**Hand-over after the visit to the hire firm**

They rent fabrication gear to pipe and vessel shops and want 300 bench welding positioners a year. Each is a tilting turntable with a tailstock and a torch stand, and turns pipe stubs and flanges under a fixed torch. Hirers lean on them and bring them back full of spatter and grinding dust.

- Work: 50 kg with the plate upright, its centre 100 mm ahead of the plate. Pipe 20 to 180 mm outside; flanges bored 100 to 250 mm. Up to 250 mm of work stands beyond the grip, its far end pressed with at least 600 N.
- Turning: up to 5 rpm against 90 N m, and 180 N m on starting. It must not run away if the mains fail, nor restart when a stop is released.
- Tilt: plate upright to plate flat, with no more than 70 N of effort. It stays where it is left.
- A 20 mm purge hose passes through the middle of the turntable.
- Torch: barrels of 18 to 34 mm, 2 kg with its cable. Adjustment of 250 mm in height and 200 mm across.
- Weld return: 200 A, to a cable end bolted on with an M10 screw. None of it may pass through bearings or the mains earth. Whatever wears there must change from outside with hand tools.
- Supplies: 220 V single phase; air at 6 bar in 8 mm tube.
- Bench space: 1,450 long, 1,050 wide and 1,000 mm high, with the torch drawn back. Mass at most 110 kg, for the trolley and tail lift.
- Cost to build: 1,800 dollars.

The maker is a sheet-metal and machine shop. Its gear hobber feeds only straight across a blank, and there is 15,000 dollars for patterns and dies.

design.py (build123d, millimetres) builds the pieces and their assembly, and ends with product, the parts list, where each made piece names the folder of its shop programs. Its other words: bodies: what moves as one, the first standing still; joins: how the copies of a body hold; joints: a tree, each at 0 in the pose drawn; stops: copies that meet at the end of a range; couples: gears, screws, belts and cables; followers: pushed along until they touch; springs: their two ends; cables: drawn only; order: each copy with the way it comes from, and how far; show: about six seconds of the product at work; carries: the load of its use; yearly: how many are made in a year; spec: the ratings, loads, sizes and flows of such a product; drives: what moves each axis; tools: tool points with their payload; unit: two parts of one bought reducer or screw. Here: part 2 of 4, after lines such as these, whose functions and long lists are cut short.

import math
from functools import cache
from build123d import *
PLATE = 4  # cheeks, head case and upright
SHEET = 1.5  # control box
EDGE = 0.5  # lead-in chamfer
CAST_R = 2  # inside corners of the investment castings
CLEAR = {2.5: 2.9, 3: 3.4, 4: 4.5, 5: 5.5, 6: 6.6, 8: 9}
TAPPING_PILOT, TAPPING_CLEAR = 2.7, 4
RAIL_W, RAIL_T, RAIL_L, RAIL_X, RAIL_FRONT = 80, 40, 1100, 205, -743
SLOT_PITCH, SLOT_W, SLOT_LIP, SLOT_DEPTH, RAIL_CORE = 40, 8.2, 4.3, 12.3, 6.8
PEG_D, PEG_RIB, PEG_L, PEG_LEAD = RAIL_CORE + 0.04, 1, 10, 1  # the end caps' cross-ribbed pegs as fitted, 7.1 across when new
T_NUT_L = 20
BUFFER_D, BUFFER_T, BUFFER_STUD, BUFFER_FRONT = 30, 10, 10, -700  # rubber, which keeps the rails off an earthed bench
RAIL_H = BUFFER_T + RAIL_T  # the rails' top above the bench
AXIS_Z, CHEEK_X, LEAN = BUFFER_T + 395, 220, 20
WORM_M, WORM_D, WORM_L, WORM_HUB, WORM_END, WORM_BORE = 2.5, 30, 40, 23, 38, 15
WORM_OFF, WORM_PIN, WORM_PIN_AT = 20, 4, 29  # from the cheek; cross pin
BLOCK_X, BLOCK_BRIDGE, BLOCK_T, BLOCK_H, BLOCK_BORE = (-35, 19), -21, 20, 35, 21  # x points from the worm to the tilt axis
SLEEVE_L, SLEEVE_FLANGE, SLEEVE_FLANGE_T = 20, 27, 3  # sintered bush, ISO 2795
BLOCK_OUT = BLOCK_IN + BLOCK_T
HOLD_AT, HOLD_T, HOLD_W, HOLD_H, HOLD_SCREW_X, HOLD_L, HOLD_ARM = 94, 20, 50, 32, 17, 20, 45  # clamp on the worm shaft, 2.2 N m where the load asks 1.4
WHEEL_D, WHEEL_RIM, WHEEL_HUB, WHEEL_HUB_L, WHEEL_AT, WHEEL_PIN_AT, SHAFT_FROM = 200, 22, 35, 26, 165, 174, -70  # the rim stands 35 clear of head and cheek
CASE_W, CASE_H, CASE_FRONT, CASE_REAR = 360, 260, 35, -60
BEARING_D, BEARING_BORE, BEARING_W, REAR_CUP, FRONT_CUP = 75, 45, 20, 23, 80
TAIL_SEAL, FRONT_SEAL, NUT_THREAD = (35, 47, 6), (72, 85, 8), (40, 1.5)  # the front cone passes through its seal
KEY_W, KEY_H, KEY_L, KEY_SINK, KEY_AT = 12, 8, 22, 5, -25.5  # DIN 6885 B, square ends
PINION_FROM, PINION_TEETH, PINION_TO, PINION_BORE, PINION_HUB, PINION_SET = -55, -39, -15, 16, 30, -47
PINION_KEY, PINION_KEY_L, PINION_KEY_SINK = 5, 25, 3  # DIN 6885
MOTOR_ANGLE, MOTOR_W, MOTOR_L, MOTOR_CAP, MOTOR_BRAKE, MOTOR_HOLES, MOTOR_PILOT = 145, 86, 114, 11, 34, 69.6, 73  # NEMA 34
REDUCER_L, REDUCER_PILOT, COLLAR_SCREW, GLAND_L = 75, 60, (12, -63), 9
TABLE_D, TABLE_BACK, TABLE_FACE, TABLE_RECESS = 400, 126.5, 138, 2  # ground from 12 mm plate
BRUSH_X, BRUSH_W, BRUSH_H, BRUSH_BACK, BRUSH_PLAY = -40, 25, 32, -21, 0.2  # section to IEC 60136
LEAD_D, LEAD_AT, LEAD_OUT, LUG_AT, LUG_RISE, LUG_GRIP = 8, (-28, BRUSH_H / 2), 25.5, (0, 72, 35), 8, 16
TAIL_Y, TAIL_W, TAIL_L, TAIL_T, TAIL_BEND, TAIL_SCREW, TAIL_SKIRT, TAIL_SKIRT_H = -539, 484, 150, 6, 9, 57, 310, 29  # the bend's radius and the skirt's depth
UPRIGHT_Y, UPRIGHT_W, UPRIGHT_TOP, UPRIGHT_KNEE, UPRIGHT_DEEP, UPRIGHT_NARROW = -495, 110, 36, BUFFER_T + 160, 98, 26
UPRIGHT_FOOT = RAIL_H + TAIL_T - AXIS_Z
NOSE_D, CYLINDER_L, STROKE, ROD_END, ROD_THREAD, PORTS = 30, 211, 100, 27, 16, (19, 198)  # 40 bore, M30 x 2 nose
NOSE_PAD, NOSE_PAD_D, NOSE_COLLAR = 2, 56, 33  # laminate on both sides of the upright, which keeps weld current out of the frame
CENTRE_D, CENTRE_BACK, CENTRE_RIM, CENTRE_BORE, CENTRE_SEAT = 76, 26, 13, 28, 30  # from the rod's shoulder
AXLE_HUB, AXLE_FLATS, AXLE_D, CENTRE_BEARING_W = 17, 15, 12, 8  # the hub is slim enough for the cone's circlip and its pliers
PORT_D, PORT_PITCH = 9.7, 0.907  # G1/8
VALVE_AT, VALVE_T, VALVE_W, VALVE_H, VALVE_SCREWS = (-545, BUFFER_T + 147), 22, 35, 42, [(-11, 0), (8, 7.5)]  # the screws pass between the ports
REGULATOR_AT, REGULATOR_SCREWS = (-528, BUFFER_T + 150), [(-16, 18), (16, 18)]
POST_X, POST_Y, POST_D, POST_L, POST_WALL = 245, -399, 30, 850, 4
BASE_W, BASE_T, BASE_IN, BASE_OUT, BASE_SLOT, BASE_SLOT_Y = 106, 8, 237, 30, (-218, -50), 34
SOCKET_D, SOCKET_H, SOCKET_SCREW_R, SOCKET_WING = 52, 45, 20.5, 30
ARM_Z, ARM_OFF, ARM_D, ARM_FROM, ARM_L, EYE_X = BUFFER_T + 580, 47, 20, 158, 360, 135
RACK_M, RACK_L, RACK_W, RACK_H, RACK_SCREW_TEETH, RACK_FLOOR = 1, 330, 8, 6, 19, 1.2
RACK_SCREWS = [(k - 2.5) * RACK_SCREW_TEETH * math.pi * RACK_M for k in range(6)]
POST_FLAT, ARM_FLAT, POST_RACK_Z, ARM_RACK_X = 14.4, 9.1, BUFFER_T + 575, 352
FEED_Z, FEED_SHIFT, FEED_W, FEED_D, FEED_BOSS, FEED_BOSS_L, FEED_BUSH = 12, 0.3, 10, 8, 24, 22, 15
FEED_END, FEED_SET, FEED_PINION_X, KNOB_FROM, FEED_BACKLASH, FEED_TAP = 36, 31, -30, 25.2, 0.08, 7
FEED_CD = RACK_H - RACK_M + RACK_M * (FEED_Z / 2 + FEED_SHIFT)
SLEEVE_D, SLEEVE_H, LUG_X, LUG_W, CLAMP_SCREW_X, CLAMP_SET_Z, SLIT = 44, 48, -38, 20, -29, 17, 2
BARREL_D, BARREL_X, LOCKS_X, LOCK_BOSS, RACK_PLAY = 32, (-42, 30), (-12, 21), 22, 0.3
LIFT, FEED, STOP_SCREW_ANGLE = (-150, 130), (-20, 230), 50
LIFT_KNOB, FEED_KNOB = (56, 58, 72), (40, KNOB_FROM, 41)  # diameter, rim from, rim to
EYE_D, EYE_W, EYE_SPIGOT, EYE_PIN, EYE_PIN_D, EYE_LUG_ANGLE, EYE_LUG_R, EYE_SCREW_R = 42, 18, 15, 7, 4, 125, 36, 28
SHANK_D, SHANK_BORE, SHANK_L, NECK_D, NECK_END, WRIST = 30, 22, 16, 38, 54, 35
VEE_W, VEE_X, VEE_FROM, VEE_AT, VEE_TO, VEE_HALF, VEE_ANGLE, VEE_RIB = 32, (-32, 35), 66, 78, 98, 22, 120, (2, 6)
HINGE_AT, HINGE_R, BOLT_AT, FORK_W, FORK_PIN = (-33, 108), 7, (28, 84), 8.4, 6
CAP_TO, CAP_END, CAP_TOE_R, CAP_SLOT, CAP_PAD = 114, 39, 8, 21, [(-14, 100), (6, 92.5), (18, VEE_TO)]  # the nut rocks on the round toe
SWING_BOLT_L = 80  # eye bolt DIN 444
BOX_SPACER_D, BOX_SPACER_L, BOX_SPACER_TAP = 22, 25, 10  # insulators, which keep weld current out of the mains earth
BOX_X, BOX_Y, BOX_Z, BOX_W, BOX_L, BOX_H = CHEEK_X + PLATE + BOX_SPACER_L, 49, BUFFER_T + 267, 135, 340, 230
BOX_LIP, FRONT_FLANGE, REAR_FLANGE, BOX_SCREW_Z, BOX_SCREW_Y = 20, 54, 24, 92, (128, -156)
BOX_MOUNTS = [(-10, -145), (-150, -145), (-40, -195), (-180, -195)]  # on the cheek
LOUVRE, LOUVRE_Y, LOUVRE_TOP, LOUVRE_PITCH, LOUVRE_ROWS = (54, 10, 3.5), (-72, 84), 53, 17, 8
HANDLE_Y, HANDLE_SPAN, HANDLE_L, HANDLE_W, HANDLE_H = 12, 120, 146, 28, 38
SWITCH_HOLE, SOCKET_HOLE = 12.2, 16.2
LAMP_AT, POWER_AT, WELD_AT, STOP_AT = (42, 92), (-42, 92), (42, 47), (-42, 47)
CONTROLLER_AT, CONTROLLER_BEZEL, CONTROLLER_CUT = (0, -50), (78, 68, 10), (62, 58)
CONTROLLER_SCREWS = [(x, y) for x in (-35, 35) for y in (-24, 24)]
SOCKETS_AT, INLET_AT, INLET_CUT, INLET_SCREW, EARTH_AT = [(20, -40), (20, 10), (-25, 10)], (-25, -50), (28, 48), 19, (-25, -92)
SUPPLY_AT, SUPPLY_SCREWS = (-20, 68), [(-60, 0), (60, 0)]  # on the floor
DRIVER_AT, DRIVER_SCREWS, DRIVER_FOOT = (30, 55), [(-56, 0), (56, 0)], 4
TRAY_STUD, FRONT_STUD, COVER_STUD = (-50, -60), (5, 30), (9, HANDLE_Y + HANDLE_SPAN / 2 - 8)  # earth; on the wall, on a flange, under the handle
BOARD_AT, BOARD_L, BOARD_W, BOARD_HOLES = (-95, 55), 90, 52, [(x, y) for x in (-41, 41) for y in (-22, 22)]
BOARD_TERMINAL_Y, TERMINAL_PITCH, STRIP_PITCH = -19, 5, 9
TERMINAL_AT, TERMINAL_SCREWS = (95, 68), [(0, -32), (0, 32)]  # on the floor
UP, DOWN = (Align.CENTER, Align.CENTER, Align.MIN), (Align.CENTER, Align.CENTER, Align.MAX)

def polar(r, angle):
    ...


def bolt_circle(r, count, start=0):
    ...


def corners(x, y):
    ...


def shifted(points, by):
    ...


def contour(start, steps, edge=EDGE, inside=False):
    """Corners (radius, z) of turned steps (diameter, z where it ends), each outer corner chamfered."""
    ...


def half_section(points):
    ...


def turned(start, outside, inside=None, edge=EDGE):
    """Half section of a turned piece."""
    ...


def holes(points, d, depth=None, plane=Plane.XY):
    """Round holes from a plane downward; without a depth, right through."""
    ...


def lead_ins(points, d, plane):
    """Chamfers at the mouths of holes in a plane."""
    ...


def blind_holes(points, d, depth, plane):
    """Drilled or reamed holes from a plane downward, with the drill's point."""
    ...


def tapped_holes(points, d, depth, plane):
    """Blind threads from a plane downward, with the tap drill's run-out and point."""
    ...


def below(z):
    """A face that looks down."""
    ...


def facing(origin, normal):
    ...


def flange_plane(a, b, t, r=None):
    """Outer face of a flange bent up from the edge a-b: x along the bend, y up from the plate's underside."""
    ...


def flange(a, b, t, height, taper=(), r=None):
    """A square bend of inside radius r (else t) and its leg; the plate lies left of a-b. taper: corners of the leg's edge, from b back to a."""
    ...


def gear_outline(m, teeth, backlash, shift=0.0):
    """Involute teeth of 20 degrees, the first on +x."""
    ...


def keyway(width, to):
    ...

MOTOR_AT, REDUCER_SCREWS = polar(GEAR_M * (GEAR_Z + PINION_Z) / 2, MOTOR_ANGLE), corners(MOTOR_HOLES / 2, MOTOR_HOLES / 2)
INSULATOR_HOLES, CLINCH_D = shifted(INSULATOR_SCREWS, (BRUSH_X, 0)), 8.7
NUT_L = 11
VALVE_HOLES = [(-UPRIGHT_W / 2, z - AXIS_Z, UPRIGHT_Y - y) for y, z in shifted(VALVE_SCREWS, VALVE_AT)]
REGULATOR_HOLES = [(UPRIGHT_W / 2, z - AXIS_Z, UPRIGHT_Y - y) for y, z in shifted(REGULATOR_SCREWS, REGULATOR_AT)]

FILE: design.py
def make_upright():
    x, tall, knee = UPRIGHT_W / 2 - 2 * PLATE, UPRIGHT_TOP - UPRIGHT_FOOT, UPRIGHT_KNEE - RAIL_H - TAIL_T
    edge = [(tall, UPRIGHT_NARROW - 4), (tall - 5, UPRIGHT_NARROW), (knee, UPRIGHT_DEEP), (0, UPRIGHT_DEEP)]
    with BuildPart() as upright:
        with Locations((0, UPRIGHT_FOOT)):
            Box(2 * x, tall, PLATE, align=(Align.CENTER, Align.MIN, Align.MIN))
        add(flange((x, UPRIGHT_FOOT), (x, UPRIGHT_TOP), PLATE, UPRIGHT_DEEP, edge))
        mirror(about=Plane.YZ)
        holes([(0, 0)], NOSE_COLLAR + 0.2)
        for point in VALVE_HOLES + REGULATOR_HOLES:
            holes([(0, 0)], CLEAR[4], PLATE, facing(point, (point[0], 0, 0)))
    return upright.part


def make_nose_insulator():
    """A washer whose collar reaches half through the upright."""
    end = NOSE_PAD + PLATE / 2 - 0.2
    with BuildPart() as insulator:
        revolve(turned(0, [(NOSE_PAD_D, NOSE_PAD), (NOSE_COLLAR, end)], [(NOSE_D + 0.2, end)], 0.2), Axis.Z)
    return insulator.part


CENTRE_FLOOR = CENTRE_SEAT + 2 * CENTRE_BEARING_W
CENTRE_TIP, CENTRE_POINT = CENTRE_BACK + CENTRE_RIM + CENTRE_D / 2 - 1, 1
CENTRE_OUTSIDE = [(CENTRE_D / 2 - 2, CENTRE_BACK), (CENTRE_D / 2, CENTRE_BACK + 2), (CENTRE_D / 2, CENTRE_BACK + CENTRE_RIM), (CENTRE_POINT, CENTRE_TIP)]
CENTRE_GROOVE = (29.4, CENTRE_SEAT - 1.3, CENTRE_SEAT)  # DIN 472 28
CENTRE_INSIDE = [(CENTRE_BORE - 0.01, CENTRE_FLOOR), (CENTRE_BORE - 4, CENTRE_FLOOR + 5)]


def make_centre_cone():
    d, z0, z1 = CENTRE_GROOVE
    with BuildPart() as cone:
        revolve(half_section([*CENTRE_OUTSIDE, (0, CENTRE_TIP), (0, CENTRE_INSIDE[-1][1]), (CENTRE_INSIDE[-1][0] / 2, CENTRE_INSIDE[-1][1]), *contour(CENTRE_BACK, CENTRE_INSIDE, inside=True)[-3::-1]]), Axis.Z)
        holes([(0, 0)], d, z1 - z0, Plane.XY.offset(z1))
    return cone.part


AXLE_GROOVE = (11.5, CENTRE_FLOOR, CENTRE_FLOOR + 1.1)  # DIN 471 12
AXLE = (0, [(AXLE_HUB, CENTRE_SEAT), (AXLE_D + 0.01, CENTRE_FLOOR + 3)])
AXLE_TAP, AXLE_FLAT_L = ROD_THREAD + 2, 10


def make_centre_axle():
    d, z0, z1 = AXLE_GROOVE
    with BuildPart() as axle:
        revolve(turned(*AXLE), Axis.Z)
        revolve(half_section([(d / 2, z0), (AXLE_D, z0), (AXLE_D, z1), (d / 2, z1)]), Axis.Z, mode=Mode.SUBTRACT)
        tapped_holes([(0, 0)], 12, AXLE_TAP, below(0))
        with GridLocations(1, AXLE_FLATS + AXLE_HUB, 1, 2):
            Box(AXLE_HUB, AXLE_HUB, AXLE_FLAT_L, align=UP, mode=Mode.SUBTRACT)
    return axle.part


# ---------------------------------------------------------------- Torch stand

SOCKET_SCREWS, SOCKET_SINK = bolt_circle(SOCKET_SCREW_R, 3, 60), 11.5


def make_torch_base():
    with BuildPart() as base:
        with BuildSketch() as outline:
            with Locations((BASE_OUT, 0)):
                Rectangle(BASE_IN + BASE_OUT, BASE_W, align=(Align.MAX, Align.CENTER))
            fillet(outline.vertices().group_by(Axis.X)[0], 8)
            chamfer(outline.vertices().group_by(Axis.X)[-1], 25)
            with Locations(*((sum(BASE_SLOT) / 2, way * BASE_SLOT_Y) for way in (1, -1))):
                SlotCenterToCenter(BASE_SLOT[1] - BASE_SLOT[0], CLEAR[8], mode=Mode.SUBTRACT)
        extrude(amount=BASE_T)
        with Locations(below(0)), Locations(*SOCKET_SCREWS):
            CounterSinkHole(CLEAR[5] / 2, SOCKET_SINK / 2, counter_sink_angle=90)
    return base.part


SOCKET, SOCKET_TAP = (0, [(SOCKET_D, SOCKET_H)], [(POST_D + 0.15, SOCKET_H)], 1), 11


def make_post_socket():
    with BuildPart() as socket:
        revolve(turned(*SOCKET), Axis.Z)
        tapped_holes(SOCKET_SCREWS, 5, SOCKET_TAP, below(0))
        holes([(0, 0)], 6, SOCKET_D / 2, facing((0, SOCKET_D / 2, SOCKET_WING), (0, 1, 0)))
    return socket.part


POST_FOOT, STOP_HEAD = RAIL_H + BASE_T, 3.5
POST_RACK = POST_RACK_Z - POST_FOOT
POST_STOPS = [ARM_Z - POST_FOOT + travel + way * (SLEEVE_H / 2 + STOP_HEAD) for travel, way in zip(LIFT, (-1, 1))]
ARM_RACK = ARM_RACK_X - ARM_FROM
ARM_STOPS = [POST_X + x + travel + way * STOP_HEAD - ARM_FROM for x, travel, way in zip(BARREL_X, FEED, (-1, 1))]


RACK_TAP, STOP_TAP, ARM_SOCKET = 5, 6.5, 15
POST_TUBE, ARM_BAR = (0, [(POST_D, POST_L)], [(POST_D - 2 * POST_WALL, POST_L)], 1), (0, [(ARM_D, ARM_L)], None, 1)


def rack_seat(flat, rack):
    """Mills the seat for a rack on +x."""
    with Locations((flat, 0, rack)):
        Box(POST_D, POST_D, RACK_L + 1, align=(Align.MIN, Align.CENTER, Align.CENTER), mode=Mode.SUBTRACT)


def stop_seats(d, stops, angle):
    return [facing((*polar(d / 2, angle), z), (*polar(1, angle), 0)) for z in stops]


def make_post():
    with BuildPart() as post:
        revolve(turned(*POST_TUBE), Axis.Z)
        rack_seat(POST_FLAT, POST_RACK)
        holes([(0, POST_RACK + z) for z in RACK_SCREWS], 2.5, POST_D / 4, Plane.YZ.offset(POST_FLAT))
        for seat in stop_seats(POST_D, POST_STOPS, STOP_SCREW_ANGLE):
            holes([(0, 0)], 4, POST_D / 4, seat)
    return post.part


def make_arm():
    with BuildPart() as arm:
        revolve(turned(*ARM_BAR), Axis.Z)
        rack_seat(ARM_FLAT, ARM_RACK)
        tapped_holes([(0, ARM_RACK + z) for z in RACK_SCREWS], 2.5, RACK_TAP, Plane.YZ.offset(ARM_FLAT))
        for seat in stop_seats(ARM_D, ARM_STOPS, 180):
            tapped_holes([(0, 0)], 4, STOP_TAP, seat)
        blind_holes([(0, 0)], ARM_SOCKET, EYE_SPIGOT + 0.5, below(0))
        holes([(0, 0)], EYE_PIN_D, plane=facing((0, 0, EYE_PIN), (1, 0, 0)))
    return arm.part


RACK_SINK = 4.8


def make_rack():
    pitch, slope = math.pi * RACK_M, math.tan(math.radians(20))
    root, top = (pitch / 4 + height * RACK_M * slope + FEED_BACKLASH / 2 for height in (-1.25, 1))
    with BuildPart() as rack:
        Box(RACK_L, RACK_W, RACK_H, align=UP)
        with BuildSketch(Plane.XZ):
            with GridLocations(pitch, 1, 2 * int(RACK_L / 2 / pitch) + 1, 1):
                Polygon((-root, RACK_H - 2.25 * RACK_M), (root, RACK_H - 2.25 * RACK_M), (top, RACK_H), (-top, RACK_H), align=None)
        extrude(amount=RACK_W, both=True, mode=Mode.SUBTRACT)
        holes([(x, 0) for x in RACK_SCREWS], CLEAR[2.5])
        holes([(x, 0) for x in RACK_SCREWS], RACK_SINK, RACK_H - RACK_FLOOR, Plane.XY.offset(RACK_H))
    return rack.part


LIFT_PINION_X, FEED_PINION_Y, FEED_BACK = POST_FLAT + FEED_CD, ARM_OFF - ARM_FLAT - FEED_CD, 15
LIFT_SLOT, FEED_SLOT, RACK_SLOT_W = POST_FLAT + RACK_H + RACK_PLAY, ARM_FLAT + RACK_H + RACK_PLAY, RACK_W + RACK_PLAY
LIFT_FACE, FEED_FACE = facing((LIFT_PINION_X, -FEED_BOSS_L, 0), (0, -1, 0)), facing((FEED_PINION_X, FEED_PINION_Y, -FEED_BOSS_L), (0, 0, -1))
LOCK_FACES = [facing((x, ARM_OFF + LOCK_BOSS, 0), (0, 1, 0)) for x in LOCKS_X]
POST_MOUTH, ARM_MOUTH = below(-SLEEVE_H / 2), Plane((BARREL_X[0], ARM_OFF, 0), (0, -1, 0), (-1, 0, 0))  # x points into the rack's slot
PINION_ROOM = FEED_BOSS_L + FEED_W / 2 + 0.2


def cross_clamp_casting():
    with BuildPart() as casting:
        with BuildSketch() as sleeve:
            Circle(SLEEVE_D / 2)
            with Locations((LUG_X, 0)):
                RectangleRounded(LIFT_SLOT + 5 - LUG_X, LUG_W, 3, align=(Align.MIN, Align.CENTER))
            fillet(sleeve.vertices().filter_by_position(Axis.X, 1 - SLEEVE_D / 2, SLEEVE_D / 2 - 1), CAST_R)
        extrude(amount=SLEEVE_H / 2, both=True)
        with Locations(Plane.YZ.offset(BARREL_X[0])), Locations((ARM_OFF, 0)):
            Cylinder(BARREL_D / 2, BARREL_X[1] - BARREL_X[0], align=UP)
            with Locations((-FEED_SLOT / 2 - 2, 0)):
                Box(FEED_SLOT + 4, RACK_W + 9, BARREL_X[1] - BARREL_X[0], align=UP)
        with Locations((0, ARM_OFF / 2)):
            Box(SLEEVE_D / 2, ARM_OFF / 2, BARREL_D / 2 + 4)
        with Locations(LIFT_FACE, FEED_FACE):
            Cylinder(FEED_BOSS / 2 - 0.5, FEED_BOSS_L + FEED_BACK, align=DOWN)
        with Locations(*LOCK_FACES):
            Cylinder(7, LOCK_BOSS, align=DOWN)
    return casting.part


def make_cross_clamp():
    with BuildPart() as clamp:
        add(cross_clamp_casting())
        holes([(0, 0)], POST_D + 0.1)
        extrude(keyway(RACK_SLOT_W, LIFT_SLOT), SLEEVE_H, both=True, mode=Mode.SUBTRACT)
        holes([(ARM_OFF, 0)], ARM_D + 0.1, plane=Plane.YZ)
        with Locations((0, ARM_OFF - FEED_SLOT / 2)):
            Box(4 * BARREL_D, FEED_SLOT, RACK_SLOT_W, mode=Mode.SUBTRACT)
        for mouth, d, slot in ((POST_MOUTH, POST_D, LIFT_SLOT), (ARM_MOUTH, ARM_D, FEED_SLOT)):
            lead_ins([(0, 0)], d + 0.1, mouth)
            extrude(mouth * keyway(RACK_SLOT_W + 2 * EDGE, slot + EDGE), EDGE, dir=-mouth.z_dir, taper=45, mode=Mode.SUBTRACT)
        for face in (LIFT_FACE, FEED_FACE):
            holes([(0, 0)], FEED_BUSH, PINION_ROOM, face)
            lead_ins([(0, 0)], FEED_BUSH, face)
            holes([(0, 0)], FEED_D, FEED_BOSS_L + FEED_BACK, face)
        Box(-LUG_X, SLIT, SLEEVE_H, align=(Align.MAX, Align.CENTER, Align.CENTER), mode=Mode.SUBTRACT)
        for points, d in (([(CLAMP_SCREW_X, 0)], 6), ([(CLAMP_SCREW_X, -CLAMP_SET_Z), (CLAMP_SCREW_X, CLAMP_SET_Z)], 4)):
            holes(points, d, LUG_W, Plane.XZ.offset(LUG_W / 2))
            holes(points, CLEAR[d], LUG_W / 2, Plane.XZ.offset(LUG_W / 2))
        for face in LOCK_FACES:
            holes([(0, 0)], 6, LOCK_BOSS, face)
    return clamp.part


FEED_PINION = (-FEED_BACK - 0.2, [(FEED_D - 0.05, -FEED_W / 2), (RACK_M * (FEED_Z + 2 + 2 * FEED_SHIFT), FEED_W / 2), (FEED_D - 0.05, FEED_END)], None, 0.3)
FEED_FLAT, FEED_FLAT_L = 3.3, 6


def make_feed_pinion():
    with BuildPart() as pinion:
        revolve(turned(*FEED_PINION), Axis.Z)
        extrude(gear_outline(RACK_M, FEED_Z, FEED_BACKLASH, FEED_SHIFT), FEED_END, both=True, mode=Mode.INTERSECT)
        with Locations((FEED_FLAT, 0, FEED_SET)):
            Box(FEED_D, FEED_D, FEED_FLAT_L, align=(Align.MIN, Align.CENTER, Align.CENTER), mode=Mode.SUBTRACT)
        tapped_holes([(0, 0)], 4, FEED_TAP, below(FEED_PINION[0]))
    return pinion.part


FEED_BUSHING = (FEED_W / 2 + 0.2, [(FEED_BUSH + 0.04, FEED_BOSS_L), (FEED_BUSH + 5, KNOB_FROM - 0.2)], [(FEED_D, KNOB_FROM - 0.2)])


def make_pinion_bush():
    with BuildPart() as bush:
        revolve(turned(*FEED_BUSHING), Axis.Z)
    return bush.part


KNOB_HUB, KNOB_FLUTES, KNOB_FLUTE_D, KNOB_FLUTE = 22, 8, 20, 1.2
KNOB_BORE = FEED_END + 0.8 - KNOB_FROM


def knob_steps(d, rim, end):
    return KNOB_FROM, ([(KNOB_HUB, rim)] if rim > KNOB_FROM else []) + [(d, end)], None, 2


def knob_flutes(d):
    return bolt_circle(d / 2 + KNOB_FLUTE_D / 2 - KNOB_FLUTE, KNOB_FLUTES, 180 / KNOB_FLUTES)


def knob(d, rim, end):
    with BuildPart() as body:
        revolve(turned(*knob_steps(d, rim, end)), Axis.Z)
        holes(knob_flutes(d), KNOB_FLUTE_D, end, Plane.XY.offset(end))
        blind_holes([(0, 0)], FEED_D, KNOB_BORE, below(KNOB_FROM))
        holes([(0, FEED_SET)], 4, d / 2, Plane.YZ.offset(d / 2))
    return body.part


def make_lift_knob():
    return knob(*LIFT_KNOB)


def make_feed_knob():
    return knob(*FEED_KNOB)


EYE_SHOULDER, EYE_LUG_W, EYE_SPIGOT_D = ARM_FROM - EYE_X, 18, ARM_SOCKET - 0.3
EYE_LUG = Plane.XY.rotated((0, 0, EYE_LUG_ANGLE))
EYE_SCREW = facing(EYE_LUG.from_local_coords((EYE_SCREW_R, -EYE_LUG_W / 2, 0)), -EYE_LUG.y_dir)


def arm_eye_casting():
    with BuildPart() as casting:
        Cylinder(EYE_D / 2, EYE_W)
        with BuildSketch(EYE_LUG):
            RectangleRounded(EYE_LUG_R, EYE_LUG_W, 3, align=(Align.MIN, Align.CENTER))
        extrude(amount=EYE_W / 2 - 1, both=True)
        with Locations(Plane.YZ):
            Cylinder(EYE_W / 2 - 0.2, EYE_SHOULDER, align=UP)
            Cylinder(EYE_SPIGOT_D / 2, EYE_SHOULDER + EYE_SPIGOT, align=UP)
    return casting.part


def make_arm_eye():
    with BuildPart() as eye:
        add(arm_eye_casting())
        holes([(0, 0)], SHANK_D + 0.05)
        with Locations(EYE_LUG):
            Box(EYE_LUG_R, SLIT, EYE_W, align=(Align.MIN, Align.CENTER, Align.CENTER), mode=Mode.SUBTRACT)
        holes([(0, 0)], 6, EYE_LUG_W, EYE_SCREW)
        holes([(0, 0)], CLEAR[6], EYE_LUG_W / 2, EYE_SCREW)
        holes([(EYE_SHOULDER + EYE_PIN, 0)], EYE_PIN_D)
    return eye.part


SHANK_GROOVE, SHANK_DEPTH = (28.6, -EYE_W / 2 - 1.7, -EYE_W / 2 - 0.1), 56  # DIN 471 30
FORKS = [(BOLT_AT[0] - 10, BOLT_AT[1] - 9), (HINGE_AT[0] + HINGE_R + FORK_W / 2, HINGE_AT[1] - 7.5)]  # inner end and floor


def torch_holder_casting(stock=0.0):
    (heel, nose), (x, z), (rib, rib_l) = VEE_X, HINGE_AT, VEE_RIB
    brim = VEE_AT + VEE_HALF / math.tan(math.radians(VEE_ANGLE / 2))
    with BuildPart() as casting:
        revolve(half_section([(0, -SHANK_L), (SHANK_D / 2 + stock - 1, -SHANK_L), (SHANK_D / 2 + stock, 1 - SHANK_L), (SHANK_D / 2 + stock, EYE_W / 2 + 0.1), (NECK_D / 2, EYE_W / 2 + 0.1), (NECK_D / 2, NECK_END - 14), (VEE_W / 2 - 3, NECK_END), (0, NECK_END)]), Axis.Z)
        for at, length, width, r in ((NECK_END - 14, VEE_W, VEE_W - 3, 13), (NECK_END, NECK_D + 4, VEE_W - 2, 11), (VEE_FROM, -2 * heel - 2, VEE_W - 1, 4)):
            with BuildSketch(Plane.XY.offset(at)):
                RectangleRounded(length, width, r)
        loft()
        with BuildSketch(Plane.XZ) as block:
            Polygon((heel, VEE_FROM), (nose + rib, VEE_FROM), (nose + rib, VEE_FROM + rib_l), (nose, VEE_FROM + rib_l + rib), (nose, VEE_TO), (VEE_HALF, VEE_TO), (VEE_HALF, brim), (0, VEE_AT),
                    (-VEE_HALF, brim), (x + HINGE_R, VEE_TO), (x + HINGE_R, z), (x - HINGE_R, z), (x - HINGE_R, brim), align=None)
            fillet([v for v in block.vertices() if abs(v.X) <= VEE_HALF and v.Y < VEE_TO], CAST_R)
            with Locations(HINGE_AT):
                Circle(HINGE_R)
        extrude(amount=VEE_W / 2, both=True)
    return casting.part


def fork_slot(inner):
    with BuildSketch() as slot:
        with Locations((inner + math.copysign(VEE_W / 2, inner), 0)):
            SlotOverall(VEE_W, FORK_W)
    return slot.sketch


def make_torch_holder():
    d, z0, z1 = SHANK_GROOVE
    with BuildPart() as holder:
        add(torch_holder_casting())
        holes([(0, 0)], SHANK_BORE, SHANK_DEPTH, below(-SHANK_L))
        revolve(half_section([(d / 2, z0), (NECK_D, z0), (NECK_D, z1), (d / 2, z1)]), Axis.Z, mode=Mode.SUBTRACT)
        for inner, floor in FORKS:
            extrude(fork_slot(inner).moved(Pos(0, 0, floor)), VEE_TO, mode=Mode.SUBTRACT)
        holes([HINGE_AT, BOLT_AT], FORK_PIN, plane=Plane.XZ)
    return holder.part


def torch_jaw_casting():
    """Its pad presses the torch into the vee; the square heel of its tongue stops it when open."""
    (x, z), r = HINGE_AT, CAP_TO - HINGE_AT[1]
    root = x + HINGE_R + 1.5
    with BuildPart() as casting:
        with BuildSketch(Plane.XZ) as side:
            Polygon((x - HINGE_R, z - r), (root, z - r), *CAP_PAD, (CAP_END, VEE_TO), (CAP_END, CAP_TO), (x - HINGE_R, CAP_TO), align=None)
            fillet([v for v in side.vertices() if root + 1 < v.X < CAP_END - 1], 5)
            for corner, radius in (((CAP_END, CAP_TO), CAP_TOE_R), ((x - HINGE_R, z - r), HINGE_R)):
                fillet(side.vertices().sort_by_distance(corner)[0], radius)
        extrude(amount=VEE_W / 2, both=True)
        with BuildSketch(Plane.XY.offset(VEE_AT)):
            with Locations(*((root, way * (FORK_W / 2 - 0.5 + VEE_W / 2)) for way in (1, -1))):
                RectangleRounded(VEE_W, VEE_W, 1, align=(Align.MAX, Align.CENTER))
        extrude(amount=CAP_TO, mode=Mode.SUBTRACT)
    return casting.part


def make_torch_jaw():
    with BuildPart() as cap:
        add(torch_jaw_casting())
        with BuildSketch(Plane.XY.offset(VEE_AT)):
            with Locations((CAP_SLOT + VEE_W / 2, 0)):
                SlotOverall(VEE_W, CLEAR[6])
        extrude(amount=CAP_TO, mode=Mode.SUBTRACT)
        holes([HINGE_AT], FORK_PIN + 0.2, plane=Plane.XZ)
    return cap.part


# ---------------------------------------------------------------- Control box

BOX_MOUNT_HOLES = shifted(BOX_MOUNTS, (BOX_Y, AXIS_Z - BOX_Z))
WALL_SCREWS = [(y, way * BOX_SCREW_Z) for y in BOX_SCREW_Y for way in (-1, 1)]
LIP_SCREW = BOX_LIP / 2 + 1
STANDOFF_D, STANDOFFS = 4.2, shifted(BOARD_HOLES, BOARD_AT) + shifted(DRIVER_SCREWS, DRIVER_AT)
PANEL_W, PANEL_H = BOX_W - 2 * SHEET, BOX_H - 2 * SHEET


def make_box_tray():
    x, low, high = BOX_L / 2, 2 * SHEET - BOX_H / 2, BOX_H / 2 - 3 * SHEET
    floor, lip = ((-x, low), (x, low)), ((x - PLATE, high), (PLATE - x, high))
    with BuildPart() as tray:
        with Locations((0, low)):
            Box(BOX_L, high - low, SHEET, align=(Align.CENTER, Align.MIN, Align.MIN))
        add([flange(*floor, SHEET, BOX_W - SHEET), flange(*lip, SHEET, BOX_LIP)])
        wall = Plane.XY.offset(SHEET)
        holes(BOX_MOUNT_HOLES, CLEAR[6], SHEET, wall)
        holes(WALL_SCREWS, TAPPING_CLEAR, SHEET, wall)
        holes(STANDOFFS, STANDOFF_D, SHEET, wall)
        holes([TRAY_STUD], 4, SHEET, wall)
        holes(shifted(shifted(SUPPLY_SCREWS, SUPPLY_AT) + shifted(TERMINAL_SCREWS, TERMINAL_AT), (x, 0)), CLEAR[3], SHEET, flange_plane(*floor, SHEET))
        holes([(x - PLATE - y, LIP_SCREW) for y in BOX_SCREW_Y], TAPPING_PILOT, SHEET, flange_plane(*lip, SHEET))
    return tray.part


def end_panel(depth, screw):
    x, y = PANEL_W / 2 - 2 * SHEET, PANEL_H / 2 - PLATE
    with BuildPart() as panel:
        Box(2 * x, PANEL_H, SHEET, align=UP)
        for a, b in (((x, -y), (x, y)), ((-x, y), (-x, -y))):
            add(flange(a, b, SHEET, depth))
            holes([(y + way * BOX_SCREW_Z, BOX_L / 2 - abs(screw)) for way in (-1, 1)], TAPPING_PILOT, SHEET, flange_plane(a, b, SHEET))
    return panel.part


def make_front_panel():
    with BuildPart() as panel:
        add(end_panel(FRONT_FLANGE, BOX_SCREW_Y[0]))
        holes([LAMP_AT, POWER_AT, WELD_AT, STOP_AT], SWITCH_HOLE)
        holes([FRONT_STUD], 4, SHEET, Plane.YZ.offset(PANEL_W / 2))
        holes(shifted(CONTROLLER_SCREWS, CONTROLLER_AT), CLEAR[3])
        with Locations(CONTROLLER_AT):
            Box(*CONTROLLER_CUT, SHEET, align=UP, mode=Mode.SUBTRACT)
    return panel.part


INLET_SCREWS = shifted([(-INLET_SCREW, 0), (INLET_SCREW, 0)], INLET_AT)


def make_rear_panel():
    with BuildPart() as panel:
        add(end_panel(REAR_FLANGE, BOX_SCREW_Y[1]))
        holes(SOCKETS_AT, SOCKET_HOLE)
        holes(INLET_SCREWS, TAPPING_PILOT)
        holes([EARTH_AT], CLEAR[4])
        with Locations(INLET_AT):
            Box(*INLET_CUT, SHEET, align=UP, mode=Mode.SUBTRACT)
    return panel.part


LOUVRES = [(y, LOUVRE_TOP - k * LOUVRE_PITCH) for y in LOUVRE_Y for k in range(LOUVRE_ROWS)]
HANDLE_SCREWS, COVER_SKIRT = [HANDLE_Y - HANDLE_SPAN / 2, HANDLE_Y + HANDLE_SPAN / 2], 2


def plain_box_cover():
    x, top = BOX_L / 2, BOX_H / 2 - 2 * SHEET
    roof = ((x, top), (-x, top))
    with BuildPart() as cover:
        with Locations((0, top)):
            Box(BOX_L, top + BOX_H / 2 + COVER_SKIRT, SHEET, align=(Align.CENTER, Align.MAX, Align.MIN))
        add(flange(*roof, SHEET, BOX_W))
        holes([(-y, z) for y, z in WALL_SCREWS], TAPPING_CLEAR)
        holes([(x + y, BOX_W - LIP_SCREW) for y in BOX_SCREW_Y], TAPPING_CLEAR, SHEET, flange_plane(*roof, SHEET))
        holes([(x - y, BOX_W / 2) for y in HANDLE_SCREWS], CLEAR[6], SHEET, flange_plane(*roof, SHEET))
        holes([(x - COVER_STUD[1], BOX_W / 2 + COVER_STUD[0])], 4, SHEET, flange_plane(*roof, SHEET))
    return cover.part


def louvre_hood():
    length, width, height = LOUVRE
    with BuildPart() as hood:
        with BuildSketch(Plane.YZ):
            Polygon((-width / 2, 0), (-width / 2, -height), (width / 2, 0), align=None)
        extrude(amount=length / 2, both=True)
        with BuildSketch(Plane.XZ):
            Polygon((-length / 2, 0), (height - length / 2, -height), (length / 2 - height, -height), (length / 2, 0), align=None)
        extrude(amount=width, both=True, mode=Mode.INTERSECT)
        with BuildSketch():
            Rectangle(length, width)
        extrude(amount=SHEET)
    return hood.part


def make_box_cover():
    hood = louvre_hood()
    with BuildPart() as cover:
        add(plain_box_cover())
        with Locations(*LOUVRES):
            add(hood)
        with Locations(*((x, y, SHEET) for x, y in LOUVRES)):
            add(hood, mode=Mode.SUBTRACT)
    return cover.part


BOARD_T = 1.6


def make_relay_board():
    with BuildPart() as board:
        Box(BOARD_L, BOARD_W, BOARD_T, align=UP)
        holes(BOARD_HOLES, 3.2)
    return board.part


# ---------------------------------------------------------------- Standard parts


def hex_socket(flats, top, depth):
    with BuildPart() as socket:
        with BuildSketch(Plane.XY.offset(top)):
            RegularPolygon(flats / 2, 6, major_radius=False)
        extrude(amount=-depth)
    return socket.part


def shank(d, length):
    return [(0, -length), (0.4 * d, -length), (d / 2, 0.1 * d - length)]


@cache
def cap_screw(d, length):
    head, key = {2.5: (4.5, 2), 3: (5.5, 2.5), 4: (7, 3), 5: (8.5, 4), 6: (10, 5), 8: (13, 6)}[d]
    with BuildPart() as screw:
        revolve(half_section([*shank(d, length), (d / 2, 0), (head / 2, 0), (head / 2, 0.9 * d), (0.45 * head, d), (0, d)]), Axis.Z)
        add(hex_socket(key, d, 0.55 * d), mode=Mode.SUBTRACT)
    return screw.part


@cache
def sunk_screw(d, length):
    with BuildPart() as screw:
        revolve(half_section([*shank(d, length), (d / 2, -0.62 * d), (1.12 * d, 0), (0, 0)]), Axis.Z)
        add(hex_socket(0.62 * d, 0, 0.44 * d), mode=Mode.SUBTRACT)
    return screw.part

@cache
def pan_screw(d, length):
    head, high = {3: (5.6, 2.4), 3.5: (6.6, 2.9), 4: (8, 3.1), 5: (9.5, 3.7), 6: (10.5, 3.3)}[d]
    with BuildPart() as screw:
        revolve(half_section([*shank(d, length), (d / 2, 0), (head / 2, 0), (head / 2, 0.4 * high), (0.3 * head, high), (0, high)]), Axis.Z)
        with Locations(Location((0, 0, high)), Location((0, 0, high), (0, 0, 90))):
            Box(0.5 * head, 0.12 * head, high / 2, align=DOWN, mode=Mode.SUBTRACT)
    return screw.part


@cache
def set_screw(d, length):
    with BuildPart() as screw:
        revolve(half_section([*shank(d, length), (d / 2, 0), (0, 0)]), Axis.Z)
        add(hex_socket(d / 2, 0, 0.4 * length), mode=Mode.SUBTRACT)
    return screw.part


@cache
def nut(d, flats, high):
    with BuildPart() as body:
        add(hex_socket(flats, high, high))
        holes([(0, 0)], d)
    return body.part


@cache
def ring(bore, d, high):
    with BuildPart() as body:
        revolve(turned(0, [(d, high)], [(bore, high)], 0.3 if high > 3 else 0), Axis.Z)
    return body.part


@cache
def dowel(d, length):
    with BuildPart() as pin:
        revolve(turned(0, [(d, length)]), Axis.Z)
    return pin.part


@cache
def spring_pin(d, length):
    with BuildPart() as pin:
        add(dowel(d, length))
        holes([(0, 0)], 0.6 * d)
        extrude(keyway(0.1 * d, d), length, mode=Mode.SUBTRACT)
    return pin.part


@cache
def circlip(bore, d, high):
    with BuildPart() as clip:
        add(ring(bore, d, high))
        extrude(keyway(0.12 * d, d), high, mode=Mode.SUBTRACT)
    return clip.part


def bore_clip(d, high, width, lug):
    """An inside circlip with the two lugs for its pliers."""
    eyes = [polar((d - lug) / 2, a) for a in (-24, 24)]
    with BuildPart() as clip:
        add(circlip(d - 2 * width, d, high))
        with Locations(*eyes):
            Cylinder(lug / 2 - 0.1, high, align=UP)
        holes(eyes, 2)
    return clip.part


@cache
def parallel_key(width, high, length):
    with BuildPart() as key:
        with BuildSketch(Plane.YZ):
            SlotOverall(length, width, rotation=90)
        extrude(amount=high)
    return key.part


def square_key():
    with BuildPart() as key:
        Box(KEY_H, KEY_W, KEY_L, align=(Align.MIN, Align.CENTER, Align.CENTER))
    return key.part


def wings():
    with BuildPart() as head:
        Cone(6, 4.8, 7.8, align=UP)
        with BuildSketch(Plane.XZ) as blade:
            Polygon((-4, 2.8), (4, 2.8), (11, 6.5), (15, 13.5), (11, 15.6), (4, 7.8), (-4, 7.8), (-11, 15.6), (-15, 13.5), (-11, 6.5), align=None)
            fillet([v for v in blade.vertices() if abs(v.X) > 10], 1.8)
        extrude(amount=1.2, both=True)
    return head.part


@cache
def wing_screw(length):
    with BuildPart() as screw:
        add(wings())
        revolve(half_section([*shank(6, length), (3, 0), (0, 0)]), Axis.Z)
    return screw.part


def lock_lever():
    with BuildPart() as lever:
        revolve(turned(0, [(13, 24)]), Axis.Z)
        with Locations((0, 0, 15)):
            Box(HOLD_ARM, 9, 8, align=(Align.MIN, Align.CENTER, Align.MIN))
        revolve(half_section([*shank(6, HOLD_L), (3, 0), (0, 0)]), Axis.Z)
    return lever.part


def wing_nut():
    with BuildPart() as body:
        add(wings())
        holes([(0, 0)], 6)
    return body.part


def swing_bolt():
    with BuildPart() as bolt:
        revolve(turned(0, [(6, SWING_BOLT_L)]), Axis.Z)
        with Locations(Plane.XZ):
            Cylinder(7, 7)
        holes([(0, 0)], FORK_PIN + 0.1, plane=Plane.XZ)
    return bolt.part


def clinch_stud():
    with BuildPart() as stud:
        revolve(half_section([(0, 0), (2, 0), (2, 9.5), (1.55, 10), (0, 10)]), Axis.Z)
    return stud.part


def clinch_nut():
    with BuildPart() as body:
        revolve(turned(-0.9, [(CLINCH_D, 0), (11, 4)], [(6, 4)], 0), Axis.Z)
    return body.part


def t_nut(d=8, length=T_NUT_L):
    side = [(3.9, 3.5), (3.9, 0), (9.3, 0), (9.3, -2.4), (4.8, -6.8)]
    with BuildPart() as block:
        with BuildSketch(Plane.XZ):
            Polygon(*((-x, z) for x, z in side), *side[::-1], align=None)
        extrude(amount=length / 2, both=True)
        holes([(0, 0)], d)
    return block.part


def rail_buffer():
    """Its stud ends inside the rubber, clear of the bench."""
    r = BUFFER_D / 2
    with BuildPart() as buffer:
        revolve(half_section([*shank(8, BUFFER_STUD), (4, 0), (r, 0), (r, BUFFER_T - 1), (r - 1, BUFFER_T), (0, BUFFER_T)]), Axis.Z)
    return buffer.part


def rail_cap():
    """The ribs of its pegs crush in the rail's core holes, and take up the scatter of their pitch."""
    with BuildPart() as peg:
        with BuildSketch():
            for angle in (-45, 45):
                Rectangle(2 * PEG_D, PEG_RIB, angle)
        extrude(amount=-PEG_L)
        revolve(half_section([(0, -PEG_L), (PEG_D / 2 - PEG_LEAD, -PEG_L), (PEG_D / 2, PEG_LEAD - PEG_L), (PEG_D / 2, 0), (0, 0)]), Axis.Z, mode=Mode.INTERSECT)
    with BuildPart() as cap:
        with BuildSketch():
            RectangleRounded(RAIL_W, RAIL_T, 3)
        extrude(amount=4)
        chamfer(cap.edges().group_by(Axis.Z)[-1], 1)
        with GridLocations(SLOT_PITCH, 1, 2, 1):
            add(peg.part)
    return cap.part


def post_plug():
    bore, length = POST_D - 2 * POST_WALL, 16
    with BuildPart() as plug:
        revolve(turned(-length, [(bore + 0.1, 0), (POST_D, 2)]), Axis.Z)
        holes([(0, 0)], bore - 5, length, below(-length))
    return plug.part


def oiler():
    with BuildPart() as cup:
        revolve(turned(-6, [(6, 0), (8, 10), (12, 16)], [(2, 12), (7, 16)]), Axis.Z)
    return cup.part


def worm_bush():
    face = BLOCK_OUT + SLEEVE_FLANGE_T
    with BuildPart() as bush:
        revolve(turned(face - SLEEVE_L, [(BLOCK_BORE + 0.04, BLOCK_OUT), (SLEEVE_FLANGE, face)], [(WORM_BORE + 0.02, face)], 0.3), Axis.Z)
    return bush.part


def hand_wheel():
    r = (WHEEL_D - WHEEL_RIM) / 2
    with BuildPart() as handle:
        revolve(half_section([(0, 0), (7, 0), (7, 13), (9, 13), (12.5, 84), (8.5, 88), (0, 88)]), Axis.Z)
    with BuildPart() as wheel:
        revolve(turned(0, [(WHEEL_HUB, WHEEL_HUB_L)], edge=1), Axis.Z)
        with BuildSketch(Plane.XZ):
            with Locations((r, WHEEL_HUB_L)):
                RectangleRounded(WHEEL_RIM, WHEEL_RIM, 8)
        revolve(axis=Axis.Z)
        for a in (60, 180, 300):
            start, end = Vector(*polar(WORM_BORE / 2, a), WHEEL_HUB_L - 9), Vector(*polar(r, a), WHEEL_HUB_L)
            with BuildSketch(Plane(start, Vector(polar(1, a + 90)), end - start)):
                SlotOverall(18, 9)
            extrude(amount=(end - start).length)
        with Locations((-r, 0, WHEEL_HUB_L + 7)):
            add(handle.part)
        holes([(0, 0)], WORM_BORE)
        holes([(0, 0)], WORM_PIN, WHEEL_HUB + 2, facing((WHEEL_HUB / 2 + 1, 0, WHEEL_PIN_AT - WHEEL_AT), (1, 0, 0)))
    return wheel.part


def box_spacer():
    with BuildPart() as insulator:
        revolve(half_section([(0, 0), (BOX_SPACER_D / 2, 0), (BOX_SPACER_D / 2 + 1, BOX_SPACER_L / 2), (BOX_SPACER_D / 2, BOX_SPACER_L), (0, BOX_SPACER_L)]), Axis.Z)
        with Locations((0, 0, BOX_SPACER_L / 2 - 4)):
            add(hex_socket(BOX_SPACER_D + 3, 8, 8))
        for end in (below(0), Plane.XY.offset(BOX_SPACER_L)):
            holes([(0, 0)], 6, BOX_SPACER_TAP, end)
    return insulator.part


def taper_cup():
    with BuildPart() as cup:
        revolve(half_section([(31, 0), (BEARING_D / 2 - 1, 0), (BEARING_D / 2, 1), (BEARING_D / 2, 15.5), (35, 15.5)]), Axis.Z)
    return cup.part


def taper_cone():
    r = BEARING_BORE / 2
    with BuildPart() as cone:
        revolve(half_section([(r, 0), (30.95, 0), (34.95, 15.5), (34, 17.5), (29, 17.5), (29, BEARING_W), (r + 1, BEARING_W), (r, BEARING_W - 1)]), Axis.Z)
    return cone.part


def lip_seal(bore, d, high):
    with BuildPart() as seal:
        revolve(half_section([(bore / 2, 1), (bore / 2 + 2, high), (d / 2, high), (d / 2, 0), (d / 2 - 1.5, 0), (d / 2 - 1.5, high - 1.5), (bore / 2 + 3, high - 1.5), (bore / 2 + 2, 0), (bore / 2, 0)]), Axis.Z)
    return seal.part


def locknut():
    with BuildPart() as body:
        revolve(turned(0, [(58, NUT_L)], [(NUT_THREAD[0], NUT_L)]), Axis.Z)
        with PolarLocations(29, 4):
            Box(5, 6, NUT_L, align=UP, mode=Mode.SUBTRACT)
    return body.part


def motor_frame(length, notched=True):
    with BuildPart() as frame:
        with BuildSketch():
            RectangleRounded(MOTOR_W, MOTOR_W, 6)
            if notched:
                with Locations(*corners(MOTOR_W / 2, MOTOR_W / 2)):
                    RectangleRounded(28, 28, 6, mode=Mode.SUBTRACT)
        extrude(amount=-length)
    return frame.part


def motor_front_cap():
    with BuildPart() as cap:
        add(motor_frame(MOTOR_CAP, False))
        Cylinder(MOTOR_PILOT / 2, 1.6, align=UP)
        holes([(0, 0)], 14.1)
        holes(REDUCER_SCREWS, CLEAR[5])
    return cap.part


def motor_stator():
    with BuildPart() as stator:
        add(motor_frame(MOTOR_L - MOTOR_BRAKE - 2 * MOTOR_CAP))
        holes([(0, 0)], 50.4)
    return stator.part


def motor_brake():
    with BuildPart() as brake:
        add(motor_frame(MOTOR_BRAKE))
        holes([(0, 0)], 14.1)
    return brake.part


def motor_rear_cap():
    with BuildPart() as cap:
        add(motor_frame(MOTOR_CAP))
        holes([(0, 0)], 14.1, MOTOR_CAP - 3)
        with Locations(facing((-MOTOR_W / 2, 0, -MOTOR_CAP / 2), (-1, 0, 0))):
            Cylinder(5, GLAND_L, align=UP)
    return cap.part


def motor_rotor():
    with BuildPart() as rotor:
        revolve(turned(4 - MOTOR_L, [(14, MOTOR_CAP + MOTOR_BRAKE - MOTOR_L + 0.1), (50, -MOTOR_CAP - 0.1), (14, 28)]), Axis.Z)
    return rotor.part


COLLAR_SEAT = facing((COLLAR_SCREW[0], 6, COLLAR_SCREW[1]), (0, 1, 0))


def reducer_case():
    with BuildPart() as case:
        add(motor_frame(REDUCER_L, False))
        Cylinder(REDUCER_PILOT / 2, 4, align=UP)
        revolve(turned(-REDUCER_L, [(MOTOR_PILOT + 0.02, 2 - REDUCER_L), (48, -55), (30.1, -46), (66, -12), (20.1, 4)], edge=0), Axis.Z, mode=Mode.SUBTRACT)
        holes([(0, 0)], 9, MOTOR_W / 2, COLLAR_SEAT.offset(MOTOR_W / 2))
        holes(REDUCER_SCREWS, 6, 14)
        holes(REDUCER_SCREWS, 5, 14, below(-REDUCER_L))
    return case.part


def reducer_output():
    with BuildPart() as output:
        revolve(turned(-40, [(64, -12.1), (20, PINION_FROM - CASE_REAR), (PINION_BORE, PINION_TO - CASE_REAR - 1)]), Axis.Z)
        holes([(0, 0)], 12.2, 14.1, below(-40))
        with Locations((PINION_BORE / 2 - PINION_KEY_SINK, 0, (PINION_FROM + PINION_TO) / 2 - CASE_REAR)):
            add(parallel_key(PINION_KEY, PINION_KEY, PINION_KEY_L), mode=Mode.SUBTRACT)
    return output.part


def reducer_input():
    with BuildPart() as hub:
        revolve(turned(4 - REDUCER_L, [(36, -56), (30, -45.9), (36, -40.1), (12, -26)]), Axis.Z)
        holes([(0, 0)], 14, 25, below(4 - REDUCER_L))
        with Locations((0, 0, 4 - REDUCER_L)):
            Box(20, 1.5, 15, align=(Align.MIN, Align.CENTER, Align.MIN), mode=Mode.SUBTRACT)
        holes([(0, 0)], 7.5, 20, COLLAR_SEAT.offset(20))
        holes([(0, 0)], CLEAR[4], 6, COLLAR_SEAT)
        holes([(0, 0)], 4, 30, COLLAR_SEAT)
    return hub.part


def carbon_brush():
    with BuildPart() as brush:
        with Locations((0, BRUSH_BACK)):
            Box(BRUSH_W, TABLE_BACK + BRUSH_BACK, BRUSH_H, align=(Align.CENTER, Align.MAX, Align.MIN))
        holes([LEAD_AT], LEAD_D - 0.1, plane=Plane.YZ)
    return brush.part


def brush_lead():
    """One braid, doubled: through the brush, and both ends into the lug."""
    (y, z), turn = LEAD_AT, LEAD_OUT - BRUSH_W / 2
    rise, mouth = Vector(0, *polar(1, LUG_RISE)), Vector(LUG_AT) + Vector(4.5, 0, 0)
    with BuildPart() as lead:
        with BuildLine() as path:
            Line((0, y, z), (BRUSH_W / 2, y, z))
            TangentArc((BRUSH_W / 2, y, z), (LEAD_OUT, y + turn, z), tangent=(1, 0, 0))
            Spline((LEAD_OUT, y + turn, z), (LEAD_OUT, 20, 32), mouth - 6 * rise, tangents=((0, 1, 0), rise))
            Line(mouth - 6 * rise, mouth + LUG_GRIP * rise)
        with BuildSketch(Plane.YZ):
            with Locations(LEAD_AT):
                Circle(LEAD_D / 2)
        sweep(path=path.line)
        mirror(about=Plane.YZ)
    return lead.part


def ring_lug():
    with BuildPart() as lug:
        with BuildSketch(Plane.XZ):
            SlotOverall(21, 12)
        extrude(amount=-22)
        with BuildSketch(Plane.XY.offset(-1.5)):
            with Locations((0, 40)):
                SlotOverall(44, 23, rotation=90)
        extrude(amount=3)
        holes([(0, 49)], 10.5)
        holes([(-4.5, 0), (4.5, 0)], LEAD_D, LUG_GRIP + 2, Plane.XZ)
    return lug.part


def lug_boot():
    """Grips the lug's barrel and covers the bolted joint; its mouth rolls back from the screw."""
    with BuildPart() as boot:
        revolve(half_section([(0, 2), (15.5, 2), (15.5, 14), (24, 20), (24, 100), (22, 100), (22, 21), (15, 16), (0, 16)]), Axis.Z)
        with Locations((0, 0, 2)):
            Box(24, 12, 14, align=UP, mode=Mode.SUBTRACT)
    return boot.part


def cylinder_front_cap():
    with BuildPart() as cap:
        revolve(turned(-35, [(40, -27), (48, 0), (NOSE_D, 22)], [(16.1, 22)], 1), Axis.Z)
        holes([(0, -PORTS[0])], PORT_D, 10, Plane((0, 24, 0), (-1, 0, 0), (0, 1, 0)))
        holes([(0, -PORTS[0])], 4, 24, Plane((0, 24, 0), (-1, 0, 0), (0, 1, 0)))
        holes([(0, 0)], 22, 35 - PORTS[0] + 2, below(-35))
    return cap.part


def cylinder_rear_cap():
    with BuildPart() as cap:
        revolve(turned(-CYLINDER_L - 30, [(NOSE_D, -CYLINDER_L), (48, 26 - CYLINDER_L), (40, 34 - CYLINDER_L)], edge=1.5), Axis.Z)
        with Locations(*((way * 20, 0, -CYLINDER_L - 8) for way in (1, -1))):
            Box(20, 40, 30, align=DOWN, mode=Mode.SUBTRACT)
        holes([(0, -CYLINDER_L - 19)], 12, plane=Plane.YZ)
        holes([(0, -PORTS[1])], PORT_D, 10, Plane((0, 24, 0), (-1, 0, 0), (0, 1, 0)))
        holes([(0, -PORTS[1])], 4, 26, Plane((0, 24, 0), (-1, 0, 0), (0, 1, 0)))
        holes([(0, 0)], 4, 23, Plane.XY.offset(34 - CYLINDER_L))
    return cap.part


def cylinder_rod():
    with BuildPart() as rod:
        revolve(turned(34 - CYLINDER_L, [(39.9, -35 - STROKE), (16, ROD_END), (12, ROD_END + ROD_THREAD)]), Axis.Z)
    return rod.part


def throttle_body():
    with BuildPart() as body:
        revolve(turned(-8, [(PORT_D, 0), (13, 13), (9, 24), (5, 26), (8, 31)]), Axis.Z)
        add(hex_socket(14, 19, 6))
        holes([(0, 0)], 4, 16, below(-8))
    return body.part


def throttle_banjo():
    with BuildPart() as banjo:
        with Locations((0, 0, 1)):
            Cylinder(9, 12, align=UP)
        with Locations(Plane.YZ), Locations((0, 7)):
            Cylinder(5.8, 24, align=UP)
        holes([(0, 0)], 13)
    return banjo.part


VALVE_PORTS = [(-VALVE_W / 2, 10), (-VALVE_W / 2, -10), (VALVE_W / 2, 0), (VALVE_W / 2, 15), (VALVE_W / 2, -15)]


def valve_port(y, z):
    return facing((-VALVE_T / 2, y, z), (0, y, 0))


def valve_body():
    with BuildPart() as body:
        Box(VALVE_T, VALVE_W, VALVE_H, align=(Align.MAX, Align.CENTER, Align.CENTER))
        holes(VALVE_SCREWS, CLEAR[4], plane=Plane.YZ)
        for port in VALVE_PORTS:
            holes([(0, 0)], PORT_D, 6, valve_port(*port))
    return body.part


def valve_cap(high):
    with BuildPart() as cap:
        Box(VALVE_T, VALVE_W, high, align=(Align.MAX, Align.CENTER, Align.MIN))
        chamfer(cap.edges().filter_by(Axis.Z), 1.5)
    return cap.part


def valve_lever():
    with BuildPart() as lever:
        with BuildSketch():
            RectangleRounded(24, 24, 4)
        with BuildSketch(Plane.XY.offset(24)):
            RectangleRounded(20, 20, 4)
        loft()
        revolve(half_section([(0, 24), (5, 24), (5, 32), (8, 66), (6, 70), (0, 70)]), Axis.Z)
    return lever.part


def air_fitting():
    with BuildPart() as fitting:
        revolve(turned(-4, [(PORT_D, 0), (11, 13)], [(4, 4), (8, 13)]), Axis.Z)
        add(nut(8, 12, 6))
    return fitting.part


def silencer():
    with BuildPart() as body:
        revolve(half_section([(0, -4), (PORT_D / 2, -4), (PORT_D / 2, 0), (5, 0), (5, 4), (3.5, 16), (0, 16)]), Axis.Z)
        add(hex_socket(11, 4, 4))
    return body.part


def regulator():
    with BuildPart() as body:
        Box(40, 44, 50, align=(Align.MIN, Align.CENTER, Align.CENTER))
        chamfer(body.edges().filter_by(Axis.Z), 2)
        with Locations((20, 0, 25)):
            Cylinder(13, 26, align=UP)
        with Locations((20, 0, -25)):
            Cylinder(17, 55, align=DOWN)
        with Locations(Plane.YZ.offset(40)), Locations((0, -4)):
            Cylinder(6, 20, align=UP)
            with Locations((0, 0, 20)):
                Cylinder(19, 18, align=UP)
                with Locations((0, 0, 18)):
                    Cylinder(20, 6, align=UP)
        holes(REGULATOR_SCREWS, 4, 10, Plane((0, 0, 0), (0, -1, 0), (-1, 0, 0)))
        for way in (1, -1):
            holes([(0, 0)], PORT_D, 6, facing((20, 22 * way, 0), (0, way, 0)))
    return body.part


def box_handle():
    half = HANDLE_L / 2
    with BuildPart() as handle:
        with BuildSketch(Plane.YZ) as side:
            Polygon((-half, 0), (26 - half, 0), (32 - half, HANDLE_H - 14), (half - 32, HANDLE_H - 14), (half - 26, 0), (half, 0), (half - 2, 14), (half - 20, HANDLE_H), (20 - half, HANDLE_H), (2 - half, 14), align=None)
            fillet([v for v in side.vertices() if v.Y + v.Z > 1 and max(v.Y, v.Z) > 10], 9)
        extrude(amount=HANDLE_W / 2, both=True)
        fillet([e for e in handle.edges() if abs(e.center().X) > HANDLE_W / 2 - 0.1 and e.center().Z > 0.1], 4)
        holes([(0, -HANDLE_SPAN / 2), (0, HANDLE_SPAN / 2)], CLEAR[6])
        holes([(0, -HANDLE_SPAN / 2), (0, HANDLE_SPAN / 2)], 12, HANDLE_H, below(10))
    return handle.part


def toggle_switch():
    with BuildPart() as switch:
        with Locations((0, 0, -SHEET)):
            Box(17, 28, 20, align=DOWN)
            Cylinder(6, 10, align=UP)
        with Locations(Location((0, 0, 6), (10, 0, 0))):
            Cone(1.8, 2.6, 18, align=UP)
        with Locations(*((x, y, -SHEET - 20) for x, y in corners(5, 9))):
            Box(0.8, 6.3, 8, align=DOWN)
    return switch.part


def panel_light(stem, rows=(0,)):
    """A lamp or button in a 12 mm hole, with a pair of tabs in each row."""
    with BuildPart() as light:
        revolve(half_section([(0, -26), (5.5, -26), (5.5, -12), (6, -12), (6, 0), (8, 0), (8, 3), (6.5, 4), (6, 4), (6, stem), (4, stem + 2), (0, stem + 2.5)]), Axis.Z)
        with Locations(*((x, y, -26) for x in (-3, 3) for y in rows)):
            Box(0.8, 2.8, 7, align=DOWN)
    return light.part


CONTROLLER_DEPTH = 50


def controller_case():
    with BuildPart() as case:
        with BuildSketch():
            RectangleRounded(*CONTROLLER_BEZEL[:2], 2)
        extrude(amount=CONTROLLER_BEZEL[2])
        with Locations((0, 0, CONTROLLER_BEZEL[2])):
            Box(72, 62, 1, align=DOWN, mode=Mode.SUBTRACT)
        Box(CONTROLLER_CUT[0] - 1, CONTROLLER_CUT[1] - 1, CONTROLLER_DEPTH, align=DOWN)
        with Locations((0, 20, -CONTROLLER_DEPTH), (0, -20, -CONTROLLER_DEPTH)):
            Box(50, 10, 9, align=DOWN)
        holes(CONTROLLER_SCREWS, 3, 7, below(0))
    return case.part


def controller_keypad():
    with BuildPart() as keypad:
        Box(72, 62, 1, align=UP)
        with Locations((0, 14)):
            Box(46, 20, 1, align=UP, mode=Mode.SUBTRACT)
        with BuildSketch(Plane.XY.offset(1)):
            with Locations(*((14 * k, -21) for k in range(-2, 3)), *((28 * k, -10) for k in (-1, 0, 1))):
                RectangleRounded(11, 6.5, 2)
        extrude(amount=0.8)
    return keypad.part


def controller_display():
    with BuildPart() as display:
        Box(46, 20, 0.8, align=UP)
    return display.part


def round_socket():
    with BuildPart() as socket:
        revolve(turned(-14, [(16, 0), (19, 2), (16, 8)]), Axis.Z)
        holes([(0, 0)], 13, 7, Plane.XY.offset(8))
    return socket.part


def round_plug():
    with BuildPart() as plug:
        revolve(turned(2, [(19, 20), (16, 38)]), Axis.Z)
        holes([(0, 0)], 16, 6, below(2))
    return plug.part


def mains_inlet():
    with BuildPart() as inlet:
        with BuildSketch():
            RectangleRounded(2 * INLET_SCREW + 10, INLET_CUT[1] + 4, 5)
        extrude(amount=3)
        Box(INLET_CUT[0] - 0.6, INLET_CUT[1] - 0.6, 30, align=DOWN)
        with Locations((0, 10, 3)):
            Box(24, 17, 16, align=DOWN, mode=Mode.SUBTRACT)
        holes([(-INLET_SCREW, 0), (INLET_SCREW, 0)], TAPPING_CLEAR)
    return inlet.part


def power_supply():
    with BuildPart() as supply:
        Box(159, 97, 30, align=UP)
        with Locations((-159 / 2, 0, 16)):
            Box(30, 70, 14, align=UP, mode=Mode.SUBTRACT)
        with Locations((10, 0, 30)), GridLocations(10, 1, 11, 1):
            Box(4, 70, 1, align=DOWN, mode=Mode.SUBTRACT)
        holes(SUPPLY_SCREWS, 3, 7, below(0))
    return supply.part


def stepper_driver():
    with BuildPart() as driver:
        Box(118, 76, DRIVER_FOOT, align=UP)
        Box(104, 76, 34, align=UP)
        with Locations((0, -38, 20)):
            Box(90, 20, 12, align=UP)
        with Locations((0, 6, 34)), GridLocations(8, 1, 12, 1):
            Box(4, 50, 3, align=DOWN, mode=Mode.SUBTRACT)
        holes(DRIVER_SCREWS, 3.5)
    return driver.part


def terminal_strip():
    with BuildPart() as strip:
        Box(22, 76, 16, align=UP)
        with Locations((0, 0, 16)), GridLocations(1, STRIP_PITCH, 1, 6):
            Box(22, 7, 5, align=DOWN, mode=Mode.SUBTRACT)
        holes(TERMINAL_SCREWS, 3, 7, below(0))
    return strip.part


def jumper_comb():
    """Three forks under the screws of three neighbouring ways, joined outside the strip."""
    with BuildPart() as comb:
        with Locations((11.2, 0, 11)):
            Box(3, 2 * STRIP_PITCH + 6, 0.8, align=(Align.MIN, Align.CENTER, Align.MIN))
            with GridLocations(1, STRIP_PITCH, 1, 3):
                Box(9, 6, 0.8, align=(Align.MAX, Align.CENTER, Align.MIN))
    return comb.part


# ---------------------------------------------------------------- Places


def frame(origin, x, z):
    return Location(Plane(origin, x, z))


def spots(place, points, z=0.0, flip=False):
    """Places at points of a frame; flip turns what stands there upside down."""
    return [place * Pos(x, y, z) * Rot(0, 180 * flip, 0) for x, y in points]


def meshing(rack, x, teeth=0):
    """The place of a feed pinion that stands at x on a rack, turned on by whole teeth."""
    return rack * Pos(x, 0, FEED_CD) * Rot(90, 0, 0) * Rot(0, 0, 360 * teeth / FEED_Z - 90 - math.degrees(2 * x / (RACK_M * FEED_Z)))


X, Y, Z = Vector(1, 0, 0), Vector(0, 1, 0), Vector(0, 0, 1)
FLIP, MIDDLE = Rot(0, 180, 0), [(0, 0)]
PIVOT = Vector(0, 0, AXIS_Z)
HEAD, NEAR, FAR = frame(PIVOT, X, -Y), frame(PIVOT, -Y, -X), frame(PIVOT, Y, X)
SIDES = (NEAR, FAR)
BOSS_Z, CASE_Z = CHEEK_X + PLATE, CASE_W / 2
